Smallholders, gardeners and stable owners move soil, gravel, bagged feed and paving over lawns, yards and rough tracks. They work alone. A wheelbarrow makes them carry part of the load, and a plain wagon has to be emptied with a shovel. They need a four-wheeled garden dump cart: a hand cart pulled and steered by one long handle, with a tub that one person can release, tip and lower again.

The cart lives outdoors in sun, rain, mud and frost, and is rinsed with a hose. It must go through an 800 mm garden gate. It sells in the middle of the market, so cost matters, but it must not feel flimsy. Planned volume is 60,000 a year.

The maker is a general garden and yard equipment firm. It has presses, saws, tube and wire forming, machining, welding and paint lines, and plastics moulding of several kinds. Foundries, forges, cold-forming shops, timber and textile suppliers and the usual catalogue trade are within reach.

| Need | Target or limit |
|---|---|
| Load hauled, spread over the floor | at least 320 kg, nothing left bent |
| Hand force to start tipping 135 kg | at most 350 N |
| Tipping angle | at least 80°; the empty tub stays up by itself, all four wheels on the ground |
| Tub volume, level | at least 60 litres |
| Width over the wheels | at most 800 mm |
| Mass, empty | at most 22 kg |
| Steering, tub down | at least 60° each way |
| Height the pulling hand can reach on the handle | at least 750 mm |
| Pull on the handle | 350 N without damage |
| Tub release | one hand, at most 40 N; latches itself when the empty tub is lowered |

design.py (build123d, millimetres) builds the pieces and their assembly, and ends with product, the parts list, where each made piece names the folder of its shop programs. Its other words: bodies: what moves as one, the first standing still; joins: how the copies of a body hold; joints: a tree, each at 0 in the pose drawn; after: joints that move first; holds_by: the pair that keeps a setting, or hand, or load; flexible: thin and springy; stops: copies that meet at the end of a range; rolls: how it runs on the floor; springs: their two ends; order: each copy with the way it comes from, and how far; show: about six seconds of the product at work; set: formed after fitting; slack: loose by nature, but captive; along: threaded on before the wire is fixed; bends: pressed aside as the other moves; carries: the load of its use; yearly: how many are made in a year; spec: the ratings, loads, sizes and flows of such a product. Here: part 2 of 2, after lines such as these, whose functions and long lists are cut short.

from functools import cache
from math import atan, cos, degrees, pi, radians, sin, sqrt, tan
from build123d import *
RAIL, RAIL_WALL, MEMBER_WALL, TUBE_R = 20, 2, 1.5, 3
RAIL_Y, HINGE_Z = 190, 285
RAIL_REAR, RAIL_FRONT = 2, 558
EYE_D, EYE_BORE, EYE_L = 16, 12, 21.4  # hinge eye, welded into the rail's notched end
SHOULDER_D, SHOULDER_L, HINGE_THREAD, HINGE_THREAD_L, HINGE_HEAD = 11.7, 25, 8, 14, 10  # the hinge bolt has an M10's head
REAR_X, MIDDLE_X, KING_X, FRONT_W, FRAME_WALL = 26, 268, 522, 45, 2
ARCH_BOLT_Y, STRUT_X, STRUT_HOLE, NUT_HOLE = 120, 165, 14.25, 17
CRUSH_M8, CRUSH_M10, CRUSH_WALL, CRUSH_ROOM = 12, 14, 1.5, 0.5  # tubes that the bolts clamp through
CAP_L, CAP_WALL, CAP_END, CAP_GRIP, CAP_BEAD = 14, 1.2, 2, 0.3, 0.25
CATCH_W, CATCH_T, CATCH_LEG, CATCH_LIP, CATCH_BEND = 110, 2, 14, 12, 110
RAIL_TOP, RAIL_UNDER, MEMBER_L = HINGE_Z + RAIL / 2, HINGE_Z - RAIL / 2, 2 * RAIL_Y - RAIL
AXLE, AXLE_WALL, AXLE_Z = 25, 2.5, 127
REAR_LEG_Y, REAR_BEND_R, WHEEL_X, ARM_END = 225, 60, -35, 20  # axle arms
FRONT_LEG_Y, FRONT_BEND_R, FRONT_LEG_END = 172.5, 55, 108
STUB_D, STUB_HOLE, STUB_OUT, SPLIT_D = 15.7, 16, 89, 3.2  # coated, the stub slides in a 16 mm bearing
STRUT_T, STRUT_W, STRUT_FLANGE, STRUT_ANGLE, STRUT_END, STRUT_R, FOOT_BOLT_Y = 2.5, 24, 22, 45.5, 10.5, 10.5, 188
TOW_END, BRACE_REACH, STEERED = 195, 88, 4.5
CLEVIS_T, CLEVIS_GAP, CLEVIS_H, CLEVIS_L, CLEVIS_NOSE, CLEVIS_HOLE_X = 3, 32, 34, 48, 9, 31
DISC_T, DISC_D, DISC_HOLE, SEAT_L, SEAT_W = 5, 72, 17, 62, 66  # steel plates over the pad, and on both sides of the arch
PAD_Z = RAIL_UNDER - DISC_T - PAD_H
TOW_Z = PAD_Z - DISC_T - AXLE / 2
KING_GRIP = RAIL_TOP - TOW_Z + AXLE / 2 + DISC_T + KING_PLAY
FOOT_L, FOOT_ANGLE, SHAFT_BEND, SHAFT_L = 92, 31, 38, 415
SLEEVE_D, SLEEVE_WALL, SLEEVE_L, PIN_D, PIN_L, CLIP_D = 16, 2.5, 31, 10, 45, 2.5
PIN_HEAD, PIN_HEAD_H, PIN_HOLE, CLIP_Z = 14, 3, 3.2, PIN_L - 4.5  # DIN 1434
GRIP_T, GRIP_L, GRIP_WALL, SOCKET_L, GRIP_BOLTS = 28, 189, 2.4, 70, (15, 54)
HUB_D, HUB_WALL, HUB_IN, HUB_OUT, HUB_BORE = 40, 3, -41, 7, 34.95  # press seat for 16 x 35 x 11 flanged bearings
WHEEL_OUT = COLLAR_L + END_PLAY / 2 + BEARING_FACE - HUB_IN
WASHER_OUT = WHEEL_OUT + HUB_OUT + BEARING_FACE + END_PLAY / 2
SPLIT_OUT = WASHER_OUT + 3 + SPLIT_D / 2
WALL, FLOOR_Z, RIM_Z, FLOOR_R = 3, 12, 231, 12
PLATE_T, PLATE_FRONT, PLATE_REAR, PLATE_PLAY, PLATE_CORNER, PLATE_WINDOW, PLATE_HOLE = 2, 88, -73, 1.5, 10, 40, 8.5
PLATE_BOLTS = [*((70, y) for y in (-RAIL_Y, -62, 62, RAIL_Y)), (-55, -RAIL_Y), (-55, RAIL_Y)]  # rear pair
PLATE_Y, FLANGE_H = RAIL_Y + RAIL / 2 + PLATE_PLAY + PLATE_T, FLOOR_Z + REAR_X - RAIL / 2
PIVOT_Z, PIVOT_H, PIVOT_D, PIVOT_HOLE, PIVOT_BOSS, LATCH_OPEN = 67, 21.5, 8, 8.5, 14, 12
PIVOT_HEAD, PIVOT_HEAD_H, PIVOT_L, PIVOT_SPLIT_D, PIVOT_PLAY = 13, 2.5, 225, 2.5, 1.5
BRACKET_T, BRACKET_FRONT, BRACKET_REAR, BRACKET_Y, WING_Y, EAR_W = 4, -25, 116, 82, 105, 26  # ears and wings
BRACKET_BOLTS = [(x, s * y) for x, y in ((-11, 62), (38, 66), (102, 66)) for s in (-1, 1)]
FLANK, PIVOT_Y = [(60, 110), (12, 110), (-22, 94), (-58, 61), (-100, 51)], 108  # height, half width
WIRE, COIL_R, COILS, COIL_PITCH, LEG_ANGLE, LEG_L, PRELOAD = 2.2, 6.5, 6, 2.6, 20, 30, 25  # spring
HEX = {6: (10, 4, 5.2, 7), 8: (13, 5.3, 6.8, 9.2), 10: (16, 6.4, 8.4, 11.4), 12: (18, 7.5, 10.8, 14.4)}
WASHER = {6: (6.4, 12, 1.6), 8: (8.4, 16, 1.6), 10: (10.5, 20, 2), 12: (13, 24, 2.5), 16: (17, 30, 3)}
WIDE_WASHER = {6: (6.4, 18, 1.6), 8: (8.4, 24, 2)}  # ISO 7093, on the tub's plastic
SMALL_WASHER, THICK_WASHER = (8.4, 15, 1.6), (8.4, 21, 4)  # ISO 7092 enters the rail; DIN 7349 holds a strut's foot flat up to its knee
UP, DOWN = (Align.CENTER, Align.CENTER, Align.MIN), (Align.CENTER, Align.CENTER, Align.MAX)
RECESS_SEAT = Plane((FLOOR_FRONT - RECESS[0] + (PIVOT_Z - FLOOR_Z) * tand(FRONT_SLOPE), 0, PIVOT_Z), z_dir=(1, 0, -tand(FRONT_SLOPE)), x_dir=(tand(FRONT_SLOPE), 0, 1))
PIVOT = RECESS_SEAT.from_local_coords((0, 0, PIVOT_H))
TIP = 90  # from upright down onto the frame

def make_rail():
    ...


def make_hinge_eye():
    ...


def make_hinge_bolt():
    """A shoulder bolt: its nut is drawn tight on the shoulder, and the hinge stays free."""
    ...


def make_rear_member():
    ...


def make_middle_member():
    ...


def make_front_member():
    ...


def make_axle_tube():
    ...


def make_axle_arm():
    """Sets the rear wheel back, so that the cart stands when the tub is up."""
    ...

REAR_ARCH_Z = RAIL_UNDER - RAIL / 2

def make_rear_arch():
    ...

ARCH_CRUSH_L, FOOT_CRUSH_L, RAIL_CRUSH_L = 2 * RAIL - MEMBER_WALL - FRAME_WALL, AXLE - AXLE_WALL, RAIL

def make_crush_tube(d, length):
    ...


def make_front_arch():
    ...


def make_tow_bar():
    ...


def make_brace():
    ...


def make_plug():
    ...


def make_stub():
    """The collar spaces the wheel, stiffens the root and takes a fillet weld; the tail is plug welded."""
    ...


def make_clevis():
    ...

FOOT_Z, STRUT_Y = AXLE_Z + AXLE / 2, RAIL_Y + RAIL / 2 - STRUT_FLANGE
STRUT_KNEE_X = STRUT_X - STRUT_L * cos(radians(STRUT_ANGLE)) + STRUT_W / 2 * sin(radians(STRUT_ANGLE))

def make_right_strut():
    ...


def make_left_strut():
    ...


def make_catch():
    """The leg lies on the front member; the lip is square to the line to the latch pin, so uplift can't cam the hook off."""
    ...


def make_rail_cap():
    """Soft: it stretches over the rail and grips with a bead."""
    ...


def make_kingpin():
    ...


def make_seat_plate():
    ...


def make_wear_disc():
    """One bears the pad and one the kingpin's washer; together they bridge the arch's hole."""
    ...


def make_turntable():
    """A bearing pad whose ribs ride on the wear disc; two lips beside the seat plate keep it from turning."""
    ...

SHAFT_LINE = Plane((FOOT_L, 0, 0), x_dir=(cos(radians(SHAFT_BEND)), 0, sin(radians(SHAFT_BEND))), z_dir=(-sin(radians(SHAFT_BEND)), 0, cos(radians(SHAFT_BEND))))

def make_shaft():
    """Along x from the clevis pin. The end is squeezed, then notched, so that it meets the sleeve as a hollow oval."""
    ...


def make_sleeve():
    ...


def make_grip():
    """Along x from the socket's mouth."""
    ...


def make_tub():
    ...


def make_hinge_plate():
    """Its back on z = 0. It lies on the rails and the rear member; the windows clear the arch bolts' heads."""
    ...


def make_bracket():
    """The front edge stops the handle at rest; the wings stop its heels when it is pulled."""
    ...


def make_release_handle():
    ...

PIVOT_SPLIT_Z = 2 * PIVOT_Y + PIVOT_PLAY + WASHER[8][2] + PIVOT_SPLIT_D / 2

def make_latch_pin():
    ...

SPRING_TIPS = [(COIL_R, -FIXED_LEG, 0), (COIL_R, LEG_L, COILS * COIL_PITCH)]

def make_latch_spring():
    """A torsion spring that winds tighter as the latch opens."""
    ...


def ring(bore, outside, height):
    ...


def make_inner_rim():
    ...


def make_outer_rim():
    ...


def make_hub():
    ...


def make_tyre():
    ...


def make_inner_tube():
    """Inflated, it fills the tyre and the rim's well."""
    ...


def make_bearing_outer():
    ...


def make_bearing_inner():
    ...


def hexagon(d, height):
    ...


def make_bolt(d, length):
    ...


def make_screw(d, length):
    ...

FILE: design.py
def make_nut(d):
    flats, _, body, height = HEX[d]
    with BuildPart() as nut:
        add(hexagon(d, body))
        with Locations((0, 0, body)):
            Cone(0.47 * flats, 0.4 * flats, height - body, align=UP)
        Hole(d / 2)
    return nut.part


def make_washer(d):
    return ring(*WASHER[d])

def make_split_pin(d, shaft):
    """Along y through the shaft's middle: an eye at one end, the legs spread at the other."""
    wire = 0.9 * d
    with BuildPart() as pin:
        with Locations(Plane.XZ):
            Cylinder(wire / 2, shaft + d)
        with Locations((0, shaft / 2 + 0.9 * d)):
            Torus(0.65 * d, wire / 3)
        for side in (-1, 1):
            with Locations(Plane((0, -shaft / 2 - d / 4, 0), z_dir=(side, -0.6, 0))):
                Cylinder(wire / 3.2, 2.5 * d, align=UP)
    return pin.part


def make_clevis_pin():
    with BuildPart() as pin:
        Cylinder(PIN_HEAD / 2, PIN_HEAD_H, align=UP)
        Cylinder(PIN_D / 2, PIN_L, align=DOWN)
        chamfer(pin.edges().group_by(Axis.Z)[0] + pin.edges().group_by(Axis.Z)[-1], 1)
        with Locations(Plane.XZ), Locations((0, -CLIP_Z)):
            Hole(PIN_HOLE / 2)
    return pin.part


def make_r_clip():
    """The straight leg runs along y through the pin; the other leg springs round it."""
    hug = (PIN_D + CLIP_D) / 2
    with BuildPart() as clip:
        with BuildLine() as path:
            FilletPolyline((0, 24), (0, -38), (15, -38), (15, -24), (3, -9), (hug, -2.5), (hug, 2.5), (3, 9), (8, 22), radius=4)
        with BuildSketch(Plane.XZ.offset(-24)):
            Circle(CLIP_D / 2)
        sweep(path=path.wire())
    return clip.part


# ---------------------------------------------------------------- places
SIDES = (-1, 1)
OVER = Rot(180, 0, 0)
TUB = Pos(0, 0, HINGE_Z) * Rot(0, -90, 0)
LATCH = TUB * Pos(PIVOT)
BRACKET = TUB * RECESS_SEAT.location
STEER = Pos(KING_X, 0, 0) * Rot(0, 0, STEERED)
CLEVIS_PIN = STEER * Pos(TOW_END + CLEVIS_HOLE_X, 0, TOW_Z)
HANDLE = CLEVIS_PIN * Rot(0, -FOOT_ANGLE, 0)
GRIP = HANDLE * SHAFT_LINE.location * Pos(SHAFT_L, 0, 0)


def outward(x, y, z):
    """A place whose z points away from the cart's middle."""
    return Pos(x, y, z) * Rot(-90 if y > 0 else 90, 0, 0)


def under(bolt, grip):
    """The place of a washer or nut, so far below a bolt's head."""
    return bolt * Pos(0, 0, -grip) * OVER


STUBS = [outward(WHEEL_X, s * (REAR_LEG_Y + AXLE / 2), AXLE_Z) for s in SIDES] + [STEER * outward(0, s * (FRONT_LEG_Y + AXLE / 2), AXLE_Z) for s in SIDES]
PLUGS = [*(outward(REAR_X, s * (REAR_LEG_Y + AXLE / 2), AXLE_Z) for s in SIDES), *(Pos(WHEEL_X - ARM_END, s * REAR_LEG_Y, AXLE_Z) * Rot(0, -90, 0) for s in SIDES),
         *(STEER * Pos(0, s * FRONT_LEG_Y, FRONT_LEG_END) * OVER for s in SIDES)]
WHEELS = [stub * Pos(0, 0, WHEEL_OUT) * Rot(0, 0, valve) for stub, valve in zip(STUBS, (-68, 90, 100, 90))]
BEARINGS = [wheel * end for wheel in WHEELS for end in (Pos(0, 0, HUB_OUT), Pos(0, 0, HUB_IN) * OVER)]
SPRING = LATCH * Rot(90, 0, 0) * Rot(0, 0, 180 + LEG_ANGLE) * Pos(0, 0, -COILS * COIL_PITCH)
LATCH_PIN = LATCH * outward(0, -PIVOT_Y, 0)
HANDLE_PIN = CLEVIS_PIN * outward(0, -CLEVIS_GAP / 2 - CLEVIS_T, 0) * Rot(0, 0, -25)
STRUT = Pos(STRUT_KNEE_X, 0, FOOT_Z) * Rot(0, -STRUT_ANGLE, 0)

# Bolts, each with the thickness between its head and its washer
HINGE_BOLTS = [(outward(0, s * PLATE_Y, HINGE_Z), SHOULDER_L) for s in SIDES]
STRUT_BOLTS = [(outward(STRUT_X, s * (RAIL_Y + RAIL / 2 + STRUT_T), HINGE_Z), STRUT_T + RAIL) for s in SIDES]
ARCH_BOLTS = [(Pos(REAR_X, s * ARCH_BOLT_Y, RAIL_TOP), 2 * RAIL) for s in SIDES]
FOOT_BOLTS = [(Pos(REAR_X, s * FOOT_BOLT_Y, FOOT_Z + STRUT_T + THICK_WASHER[2]), THICK_WASHER[2] + STRUT_T + AXLE) for s in SIDES]
FLOOR_SCREWS = [(TUB * Pos(x, y, FLOOR_Z + WALL + WIDE_WASHER[8][2]), WIDE_WASHER[8][2] + WALL + PLATE_T) for x, y in PLATE_BOLTS]
LATCH_SCREWS = [(BRACKET * Pos(x, y, BRACKET_T), BRACKET_T + WALL) for x, y in BRACKET_BOLTS]
GRIP_SCREWS = [(GRIP * Pos(x, 0, GRIP_T / 2 + WASHER[6][2]), WASHER[6][2] + GRIP_T) for x in GRIP_BOLTS]
FRAME_M8S = ARCH_BOLTS + FOOT_BOLTS + HINGE_BOLTS


def copies(piece, places):
    return [place * piece for place in places]


if __name__ == "__main__":
    assembly = Compound(children=[
        *copies(make_rail(), [Pos(0, s * RAIL_Y, HINGE_Z) for s in SIDES]),  # Rail
        *copies(make_hinge_eye(), [outward(0, s * (RAIL_Y - EYE_L / 2), HINGE_Z) for s in SIDES]),  # Hinge eye
        Pos(REAR_X, 0, HINGE_Z) * make_rear_member(),  # Rear member-1
        Pos(MIDDLE_X, 0, HINGE_Z) * make_middle_member(),  # Middle member-1
        Pos(KING_X, 0, HINGE_Z) * make_front_member(),  # Front member-1
        Plane((KING_X + FRONT_W / 2, 0, RAIL_TOP - 2 * CATCH_T), x_dir=(0, 1, 0), z_dir=(1, 0, 0)) * make_catch(),  # Catch-1
        Pos(KING_X, 0, RAIL_UNDER - DISC_T) * make_seat_plate(),  # Seat plate-1
        Pos(KING_X, 0, RAIL_TOP) * make_kingpin(),  # Kingpin-1
        Pos(KING_X, 0, PAD_Z) * make_turntable(),  # Turntable-1
        *copies(make_rail_cap(), [Pos(RAIL_FRONT + CAP_END - CAP_L, s * RAIL_Y, HINGE_Z) * Rot(0, 90, 0) for s in SIDES]),  # Rail cap
        Pos(REAR_X, 0, REAR_ARCH_Z) * make_rear_arch(),  # Rear arch-1
        Pos(REAR_X, 0, AXLE_Z) * make_axle_tube(),  # Axle tube-1
        *copies(make_axle_arm(), [Pos(WHEEL_X, s * REAR_LEG_Y, AXLE_Z) for s in SIDES]),  # Axle arm
        STRUT * Pos(0, -STRUT_Y, 0) * make_right_strut(),  # Right strut-1
        STRUT * Pos(0, STRUT_Y, 0) * make_left_strut(),  # Left strut-1
        STEER * Pos(0, 0, TOW_Z) * make_front_arch(),  # Front arch-1
        STEER * Pos(0, 0, TOW_Z) * make_tow_bar(),  # Tow bar-1
        *copies(make_brace(), [STEER * Pos(AXLE / 2, 0, TOW_Z) * Rot(90 + 90 * s, 0, 0) * Pos(0, -AXLE / 2) * Rot(0, 0, 45) * Pos(0, AXLE / 2 - BRACE_REACH / sqrt(2)) * OVER for s in SIDES]),  # Brace
        STEER * Pos(TOW_END, 0, TOW_Z) * Rot(0, 90, 0) * make_clevis(),  # Clevis-1
        *copies(make_wear_disc(), [STEER * Pos(0, 0, TOW_Z) * side * Pos(0, 0, AXLE / 2) for side in (Pos(), OVER)]),  # Wear disc
        *copies(make_stub(), STUBS),  # Stub
        *copies(make_plug(), PLUGS),  # Plug
        HANDLE * make_shaft(),  # Shaft-1
        HANDLE * outward(0, SLEEVE_L / 2, 0) * OVER * make_sleeve(),  # Sleeve-1
        GRIP * make_grip(),  # Grip-1
        TUB * make_tub(),  # Tub-1
        TUB * Pos(0, 0, FLOOR_Z) * OVER * make_hinge_plate(),  # Hinge plate-1
        BRACKET * make_bracket(),  # Latch bracket-1
        LATCH * make_release_handle(),  # Release handle-1
        LATCH_PIN * make_latch_pin(),  # Latch pin-1
        SPRING * make_latch_spring(),  # Latch spring-1
        *copies(make_tyre(), WHEELS),  # Tyre
        *copies(make_inner_tube(), WHEELS),  # Inner tube
        *copies(make_outer_rim(), WHEELS),  # Outer rim
        *copies(make_inner_rim(), [wheel * OVER for wheel in WHEELS]),  # Inner rim
        *copies(make_hub(), WHEELS),  # Hub
        *copies(make_bearing_outer(), BEARINGS),  # Bearing outer ring
        *copies(make_bearing_inner(), BEARINGS),  # Bearing inner ring
        *copies(make_washer(16), [stub * Pos(0, 0, WASHER_OUT) for stub in STUBS]),  # Wheel washer

        *copies(make_split_pin(SPLIT_D, STUB_D), [stub * Pos(0, 0, SPLIT_OUT) for stub in STUBS]),  # Wheel split pin
        under(LATCH_PIN, PIVOT_SPLIT_Z) * make_split_pin(PIVOT_SPLIT_D, PIVOT_D),  # Latch split pin-1
        under(LATCH_PIN, 2 * PIVOT_Y + PIVOT_PLAY - 0.1) * make_washer(8),  # Latch washer-1
        HANDLE_PIN * make_clevis_pin(),  # Clevis pin-1
        HANDLE_PIN * Pos(0, 0, -CLIP_Z) * make_r_clip(),  # R clip-1
        under(Pos(KING_X, 0, RAIL_TOP), KING_GRIP) * make_washer(12),  # Kingpin washer-1
        under(Pos(KING_X, 0, RAIL_TOP), KING_GRIP + WASHER[12][2]) * make_nut(12),  # Kingpin nut-1
        *copies(make_hinge_bolt(), [at for at, _ in HINGE_BOLTS]),  # Hinge bolt
        *copies(make_bolt(10, 40), [at for at, _ in STRUT_BOLTS]),  # Bolt M10
        *copies(make_bolt(8, 55), [at for at, _ in ARCH_BOLTS]),  # Arch bolt
        *copies(make_bolt(8, 45), [at for at, _ in FOOT_BOLTS]),  # Foot bolt
        *copies(make_screw(8, 20), [at for at, _ in FLOOR_SCREWS]),  # Floor screw
        *copies(make_screw(6, 20), [at for at, _ in LATCH_SCREWS]),  # Latch screw
        *copies(make_screw(6, 40), [at for at, _ in GRIP_SCREWS]),  # Grip screw
        *copies(make_washer(10), [under(at, grip) for at, grip in STRUT_BOLTS]),  # Washer M10

        *copies(make_washer(8), [under(at, grip) for at, grip in FRAME_M8S]),  # Washer M8
        *copies(make_washer(6), [under(at, grip) for at, grip in GRIP_SCREWS] + [under(at, 0) for at, _ in GRIP_SCREWS]),  # Washer M6
        *copies(ring(*THICK_WASHER), [under(at, 0) for at, _ in FOOT_BOLTS]),  # Foot washer
        *copies(ring(*SMALL_WASHER), [under(at, grip) for at, grip in FLOOR_SCREWS]),  # Plate washer
        *copies(ring(*WIDE_WASHER[8]), [under(at, 0) for at, _ in FLOOR_SCREWS]),  # Floor washer
        *copies(ring(*WIDE_WASHER[6]), [under(at, grip) for at, grip in LATCH_SCREWS]),  # Wall washer
        *copies(make_crush_tube(CRUSH_M8, ARCH_CRUSH_L), [under(at, MEMBER_WALL) for at, _ in ARCH_BOLTS]),  # Arch crush tube
        *copies(make_crush_tube(CRUSH_M8, FOOT_CRUSH_L), [under(at, THICK_WASHER[2] + STRUT_T) for at, _ in FOOT_BOLTS]),  # Foot crush tube
        *copies(make_crush_tube(CRUSH_M10, RAIL_CRUSH_L), [under(at, STRUT_T) for at, _ in STRUT_BOLTS]),  # Rail crush tube
        *copies(make_nut(10), [under(at, grip + WASHER[10][2]) for at, grip in STRUT_BOLTS]),  # Nut M10
        *copies(make_nut(8), [under(at, grip + WASHER[8][2]) for at, grip in FRAME_M8S + FLOOR_SCREWS]),  # Nut M8
        *copies(make_nut(6), [under(at, grip + WASHER[6][2]) for at, grip in LATCH_SCREWS + GRIP_SCREWS]),  # Nut M6
    ])


# ---------------------------------------------------------------- product
def named(piece, numbers):
    return [f"{piece}-{n}" for n in numbers]


def put(names, way, travel, **more):
    return {"put": [names] if isinstance(names, str) else names, "from": list(way), "travel": travel, **more}


def way(place, axis=(0, 0, 1)):
    return [round(v, 6) for v in (place * Pos(axis)).position - place.position]


def point(place, at=(0, 0, 0)):
    return [round(v, 3) for v in (place * Pos(at)).position]


def made(material, finish, *names):
    return {name: {"folder": name.lower().replace(" ", "_"), "material": material, "finish": finish} for name in names}


def wheel_steps(n):
    """The rim is welded and coated, then takes its bearings, tube and tyre."""
    out, inward, pair = way(WHEELS[n - 1]), way(WHEELS[n - 1] * OVER), (2 * n - 1, 2 * n)
    return {"group": f"wheel {n}", "steps": [
        {"put": [f"Hub-{n}"]}, put(f"Inner rim-{n}", inward, 60), put(f"Outer rim-{n}", out, 40),
        *[put([f"Bearing outer ring-{k}", f"Bearing inner ring-{k}"], side, 50) for k, side in zip(pair, (out, inward))],
        {"put": [f"Inner tube-{n}"], "in_place": "threaded"}, put(f"Tyre-{n}", out, 100)]}  # the slack tube is tucked into the tyre, whose beads are levered over the flange


def bolt_steps(bolt, places, washer, nut, *escape):
    """Bolts go in from their heads' side, then washers and nuts from the other. washer, nut: the piece and its first number; escape: their further way out."""
    steps = []
    for k, (at, _) in enumerate(places):
        path = [way(at, (0, 0, -18)), *escape]
        steps += [put(f"{bolt}-{k + 1}", way(at), 60), *({"put": [f"{piece}-{first + k}"], "path": path} for piece, first in (washer, nut))]
    return steps


X, Y, Z, AFT, RIGHT, BELOW = (1, 0, 0), (0, 1, 0), (0, 0, 1), (-1, 0, 0), (0, -1, 0), (0, 0, -1)
BLACK, ORANGE, ZINC = "#1b1d24 paint", "#f8621e plastic", "yellow zinc"
MEMBERS = ["Rear member-1", "Middle member-1", "Front member-1"]
WHEEL_NAMES = ["right rear wheel", "left rear wheel", "right front wheel", "left front wheel"]
BEARING = "flanged wheel bearing 16 x 35 x 11"
STEER_LOCK, HANDLE_UP, HANDLE_DOWN, HAUL_LOAD = 129.6, 99.9, 83.9, 3560  # HANDLE_DOWN: the grip lies on the ground

product = {
    "name": "Garden dump cart",
    "yearly": 60000,
    "pieces": {
        **made("structural steel S355", BLACK, "Rail", "Rear member", "Middle member", "Front member", "Rear arch", "Axle tube", "Axle arm", "Right strut", "Left strut",
               "Front arch", "Tow bar", "Brace", "Clevis", "Shaft", "Hinge plate", "Latch bracket"),
        **made("mild steel S235", BLACK, "Catch", "Seat plate", "Wear disc", "Sleeve", "Hinge eye"),
        **made("structural steel S355", "zinc steel", "Arch crush tube", "Foot crush tube", "Rail crush tube"),
        **made("cold-heading steel C10C", BLACK, "Kingpin", "Stub"),
        **made("bolt steel 23MnB4", "zinc steel", "Latch pin"),
        **made("bolt steel 23MnB4", ZINC, "Hinge bolt"),
        "Latch spring": {"folder": "latch_spring", "material": "spring steel", "finish": "zinc steel", "flexible": True},
        **made("steel DC01", "#f4520f paint", "Outer rim", "Inner rim"),
        **made("mild steel S235", "#f4520f paint", "Hub"),
        **made("PP", "#626c70 plastic", "Tub"),  # all PP is UV-stabilised impact copolymer
        **made("PP", ORANGE, "Release handle", "Grip"),
        **made("PA6", ORANGE, "Turntable"),
        **made("TPE", "black plastic", "Rail cap"),
        "Tyre": {"bought": "pneumatic tyre 4.10/3.50-4, 2 ply, block tread, 136 kg at 2 bar", "material": "rubber", "finish": "black rubber", "grams": 570},
        "Inner tube": {"bought": "inner tube 4.10/3.50-4 with TR13 valve and cap", "material": "rubber", "finish": "black rubber", "grams": 150},
        "Bearing outer ring": {"bought": BEARING, "material": "steel", "finish": "zinc steel", "grams": 30},
        "Bearing inner ring": {"bought": BEARING, "material": "steel", "finish": "zinc steel", "grams": 12},
        "Plug": {"bought": "ribbed plug for 25 x 25 tube", "material": "LDPE", "finish": "black plastic", "grams": 3},
        "Wheel split pin": {"bought": "split pin ISO 1234 3.2 x 32", "material": "steel", "finish": ZINC, "set": True},
        "Latch split pin": {"bought": "split pin ISO 1234 2.5 x 16", "material": "steel", "finish": ZINC, "set": True},
        "Clevis pin": {"bought": "clevis pin DIN 1434 10 x 45", "material": "steel", "finish": ZINC},
        "R clip": {"bought": "R clip 2.5 x 62", "material": "spring steel", "finish": ZINC, "flexible": True},
        "Bolt M10": {"bought": "hexagon bolt DIN 931 M10 x 40, 16 across flats", "material": "steel", "finish": ZINC, "threads": [{"male": True, "d": 10, "pitch": 1.5, "from": [0, 0, -14], "to": [0, 0, -40]}]},
        "Floor washer": {"bought": "wide washer ISO 7093, 8.4 x 24 x 2", "material": "steel", "finish": ZINC},
        "Wall washer": {"bought": "wide washer ISO 7093, 6.4 x 18 x 1.6", "material": "steel", "finish": ZINC},
        "Plate washer": {"bought": "small washer ISO 7092, 8.4 x 15 x 1.6", "material": "steel", "finish": ZINC},
        "Foot washer": {"bought": "thick washer DIN 7349, 8.4 x 21 x 4", "material": "steel", "finish": ZINC},
        **{name: {"bought": size, "finish": ZINC} for name, size in {
            "Wheel washer": "ISO7089 M16", "Latch washer": "ISO7089 M8", "Kingpin washer": "ISO7089 M12", "Kingpin nut": "ISO7040 M12",
            "Arch bolt": "ISO4017 M8x55", "Foot bolt": "ISO4017 M8x45",
            "Floor screw": "ISO7380 M8x20", "Latch screw": "ISO7380 M6x20", "Grip screw": "ISO7380 M6x40",
            "Washer M10": "ISO7089 M10", "Washer M8": "ISO7089 M8", "Washer M6": "ISO7089 M6",
            "Nut M10": "ISO7040 M10", "Nut M8": "ISO7040 M8", "Nut M6": "ISO7040 M6"}.items()},
    },
    "bodies": {
        "chassis": ["Rail-1"],
        "tub": ["Tub-1", "Hinge plate-1", "Latch bracket-1", "Latch pin-1", "Latch washer-1", "Latch split pin-1", "Latch spring-1",
                *[copy for piece in ("Floor screw", "Floor washer", "Plate washer", "Latch screw", "Wall washer", "Nut M6") for copy in named(piece, range(1, 7))],
                *named("Nut M8", range(7, 13))],
        "latch": ["Release handle-1"],
        "front axle": ["Front arch-1", "Tow bar-1", "Brace-1", "Brace-2", "Clevis-1", "Wear disc-1", "Wear disc-2", "Plug-5", "Plug-6", *named("Bearing inner ring", range(5, 9)),
                       *[f"{piece}-{n}" for piece in ("Stub", "Wheel washer", "Wheel split pin") for n in (3, 4)]],
        "clevis pin": ["Clevis pin-1", "R clip-1"],
        "handle": ["Shaft-1", "Sleeve-1", "Grip-1", "Grip screw-1", "Grip screw-2", *named("Washer M6", range(1, 5)), "Nut M6-7", "Nut M6-8"],
        **{wheel: [*[f"{piece}-{n}" for piece in ("Tyre", "Inner tube", "Outer rim", "Inner rim", "Hub")], *named("Bearing outer ring", (2 * n - 1, 2 * n))] for n, wheel in enumerate(WHEEL_NAMES, 1)},
    },
    "joins": [  # MIG welds; the rim halves meet in a seam at the bottom of the well
        *[[member, rail, "weld"] for member in MEMBERS for rail in ("Rail-1", "Rail-2")],
        ["Hinge eye-1", "Rail-1", "weld"], ["Hinge eye-2", "Rail-2", "weld"],
        # The kingpin is welded all round to both walls: at its head, and with a 2.5 mm fillet below before the seat plate goes on
        *[[piece, "Front member-1", "weld"] for piece in ("Catch-1", "Seat plate-1", "Kingpin-1")],
        *[[piece, "Axle tube-1", "weld"] for piece in ("Rear arch-1", "Axle arm-1", "Axle arm-2")],
        *[[piece, "Front arch-1", "weld"] for piece in ("Tow bar-1", "Brace-1", "Brace-2", "Wear disc-1", "Wear disc-2", "Stub-3", "Stub-4")],
        *[[piece, "Tow bar-1", "weld"] for piece in ("Brace-1", "Brace-2", "Clevis-1")],
        ["Stub-1", "Axle arm-1", "weld"], ["Stub-2", "Axle arm-2", "weld"], ["Shaft-1", "Sleeve-1", "weld"],
        *[[f"{a}-{n}", f"{b}-{n}", "weld"] for n in range(1, 5) for a, b in (("Inner rim", "Hub"), ("Outer rim", "Hub"), ("Outer rim", "Inner rim"))],
        *[[f"Bearing outer ring-{k}", f"Hub-{(k + 1) // 2}", "press"] for k in range(1, 9)],
        # The plugs' ribs are 0.5 oversize and fold back; they are drawn as fitted
        *[[f"Plug-{n}", tube, "press"] for n, tube in enumerate(("Axle tube-1", "Axle tube-1", "Axle arm-1", "Axle arm-2", "Front arch-1", "Front arch-1"), 1)],
        ["Rail cap-1", "Rail-1", "press"], ["Rail cap-2", "Rail-2", "press"], ["R clip-1", "Clevis pin-1", "clamp"],
    ],
    "joints": [
        # Upright, the tub leans past centre on its stop.
        {"name": "tip", "type": "hinge", "on": "chassis", "moves": "tub", "at": point(TUB), "axis": Y, "range": [0, TIP], "after": {"latch": LATCH_OPEN}, "holds_by": "hand"},  # the latch must be open only near the catch
        {"name": "latch", "type": "hinge", "on": "tub", "moves": "latch", "at": point(LATCH), "axis": RIGHT, "range": [0, LATCH_OPEN]},
        {"name": "steer", "type": "hinge", "on": "chassis", "moves": "front axle", "at": [KING_X, 0, TOW_Z], "axis": Z, "range": [-STEER_LOCK - STEERED, STEER_LOCK - STEERED]},
        {"name": "handle", "type": "hinge", "on": "front axle", "moves": "handle", "at": point(HANDLE), "axis": way(STEER, Y), "range": [-HANDLE_UP, HANDLE_DOWN], "holds_by": "posed"},
        {"name": "clevis pin", "type": "hinge", "on": "front axle", "moves": "clevis pin", "at": point(HANDLE), "axis": way(STEER, Y), "slack": True},
        *[{"name": wheel, "type": "hinge", "on": "front axle" if "front" in wheel else "chassis", "moves": wheel, "at": point(at), "axis": way(STEER, Y) if "front" in wheel else Y} for wheel, at in zip(WHEEL_NAMES, WHEELS)],
    ],
    "stops": [
        {"joint": "tip", "at": 0, "between": ["Hinge plate-1", "Rear arch-1"]},
        {"joint": "tip", "at": TIP, "between": ["Tub-1", "Front member-1"]},
        # Steering and handle stop so with the tub up; a lowered tub meets the handle sooner
        {"joint": "steer", "at": -STEER_LOCK - STEERED, "between": ["Shaft-1", "Rail-1"]},
        {"joint": "steer", "at": STEER_LOCK - STEERED, "between": ["Shaft-1", "Rail-2"]},
        {"joint": "handle", "at": -HANDLE_UP, "between": ["Shaft-1", "Clevis-1"]},
        {"joint": "latch", "at": 0, "between": ["Release handle-1", "Latch bracket-1"]},
        {"joint": "latch", "at": LATCH_OPEN, "between": ["Release handle-1", "Latch bracket-1"]},
    ],
    "springs": [{"copy": "Latch spring-1", "from": ["tub", point(SPRING, SPRING_TIPS[0])], "to": ["latch", point(SPRING, SPRING_TIPS[1])]}],
    "bends": [["Latch spring-1", "Release handle-1"]],  # the handle winds up the whole coil through its leg
    "rolls": {"along": X, "wheels": [[wheel, f"Tyre-{n}"] for n, wheel in enumerate(WHEEL_NAMES, 1)]},
    "carries": [{"on": ["Rail-1", "Rail-2", *MEMBERS], "newtons": HAUL_LOAD}],  # the lowered tub's floor and hinge plate lie on these
    "spec": {
        "size": [1300, 690, 970], "grams": 18000,
        "loads": [{"joint": "latch", "newtons": 400}, {"on": "Grip-1", "newtons": 400, "way": way(GRIP, X), "at": point(GRIP, (GRIP_L, 0, 0))}],
    },
    "order": [
        {"put": ["Rail-1"]}, put(MEMBERS, Y, 30), put("Rail-2", Y, 30), put(named("Hinge eye", (1, 2)), AFT, 20), put("Kingpin-1", Z, 100), put("Seat plate-1", BELOW, 80), put("Catch-1", X, 20),
        {"group": "rear axle", "steps": [{"put": ["Axle tube-1"]}, put("Rear arch-1", Z, 30), put(["Axle arm-1", "Axle arm-2"], AFT, 30), put("Stub-1", RIGHT, 40), put("Stub-2", Y, 40)]},
        put(named("Arch crush tube", (1, 2)), BELOW, 25), put("@rear axle", BELOW, 30),
        *bolt_steps("Arch bolt", ARCH_BOLTS, ("Washer M8", 1), ("Nut M8", 1)),
        put(named("Foot crush tube", (1, 2)), Z, 30), put("Rail crush tube-1", RIGHT, 30), put("Rail crush tube-2", Y, 30),
        {"put": ["Right strut-1"], "path": [[0, -4, 0], [60, 0, 0]]}, {"put": ["Left strut-1"], "path": [[0, 4, 0], [60, 0, 0]]},
        put(named("Foot washer", (1, 2)), AFT, 30), *bolt_steps("Foot bolt", FOOT_BOLTS, ("Washer M8", 3), ("Nut M8", 3)),
        *bolt_steps("Bolt M10", STRUT_BOLTS, ("Washer M10", 1), ("Nut M10", 1), [0, 0, 40]),
        put(["Rail cap-1", "Rail cap-2"], X, 20), put("Turntable-1", BELOW, 80),
        {"group": "front axle", "steps": [
            {"put": ["Front arch-1"]}, put("Tow bar-1", way(STEER, X), 30), put(["Brace-1", "Brace-2"], Z, 40), put("Wear disc-1", Z, 20), put("Wear disc-2", BELOW, 20), put("Clevis-1", way(STEER, X), 20),
            put("Stub-3", way(STUBS[2]), 40), put("Stub-4", way(STUBS[3]), 40)]},
        put("@front axle", BELOW, 70), put("Kingpin washer-1", BELOW, 30), put("Kingpin nut-1", BELOW, 30),
        *[put(f"Plug-{n}", way(at), 15) for n, at in enumerate(PLUGS, 1)],
        {"group": "latch", "steps": [
            {"put": ["Latch bracket-1"]}, put("Release handle-1", way(BRACKET), 50), put("Latch spring-1", way(BRACKET), 40),
            put("Latch pin-1", RIGHT, 240), put("Latch washer-1", Y, 20), put("Latch split pin-1", way(under(LATCH_PIN, 0), Y), 25)]},
        {"group": "tub", "steps": [
            {"put": ["Tub-1"]}, put("@latch", way(BRACKET), 80), *bolt_steps("Latch screw", LATCH_SCREWS, ("Wall washer", 1), ("Nut M6", 1)),
            put("Hinge plate-1", X, 30), put(named("Floor washer", range(1, 7)), AFT, 20), *bolt_steps("Floor screw", FLOOR_SCREWS, ("Plate washer", 1), ("Nut M8", 7))]},
        put("@tub", AFT, 120), *bolt_steps("Hinge bolt", HINGE_BOLTS, ("Washer M8", 5), ("Nut M8", 5), [0, 0, 40], [60, 0, 0]),
        *[step for n, stub in enumerate(STUBS, 1) for step in (
            wheel_steps(n), put(f"@wheel {n}", way(stub), 100), put(f"Wheel washer-{n}", way(stub), 40), put(f"Wheel split pin-{n}", way(stub, Y), 28))],
        {"group": "handle", "steps": [
            {"put": ["Shaft-1"]}, put("Sleeve-1", way(HANDLE, AFT), 20), put("Grip-1", way(GRIP, X), 90),
            put(named("Washer M6", (3, 4)), way(GRIP), 10), *bolt_steps("Grip screw", GRIP_SCREWS, ("Washer M6", 1), ("Nut M6", 7))]},
        put("@handle", way(STEER, X), 50), put("Clevis pin-1", way(HANDLE_PIN), 60), put("R clip-1", way(HANDLE_PIN, RIGHT), 35),
    ],
    "show": [
        {"move": {"latch": LATCH_OPEN, "steer": -STEERED}, "seconds": 0.4}, {"move": {"tip": TIP}, "seconds": 1.4}, {"move": {"latch": 0}, "seconds": 0.3},
        {"move": {"roll": 400, "handle": 25}, "seconds": 1.3}, {"move": {"steer": 40}, "seconds": 0.7}, {"move": {"steer": 0, "handle": 0}, "seconds": 0.6},
        {"move": {"latch": LATCH_OPEN}, "seconds": 0.3}, {"move": {"tip": 0}, "seconds": 1.4}, {"move": {"latch": 0}, "seconds": 0.3},
    ],
}
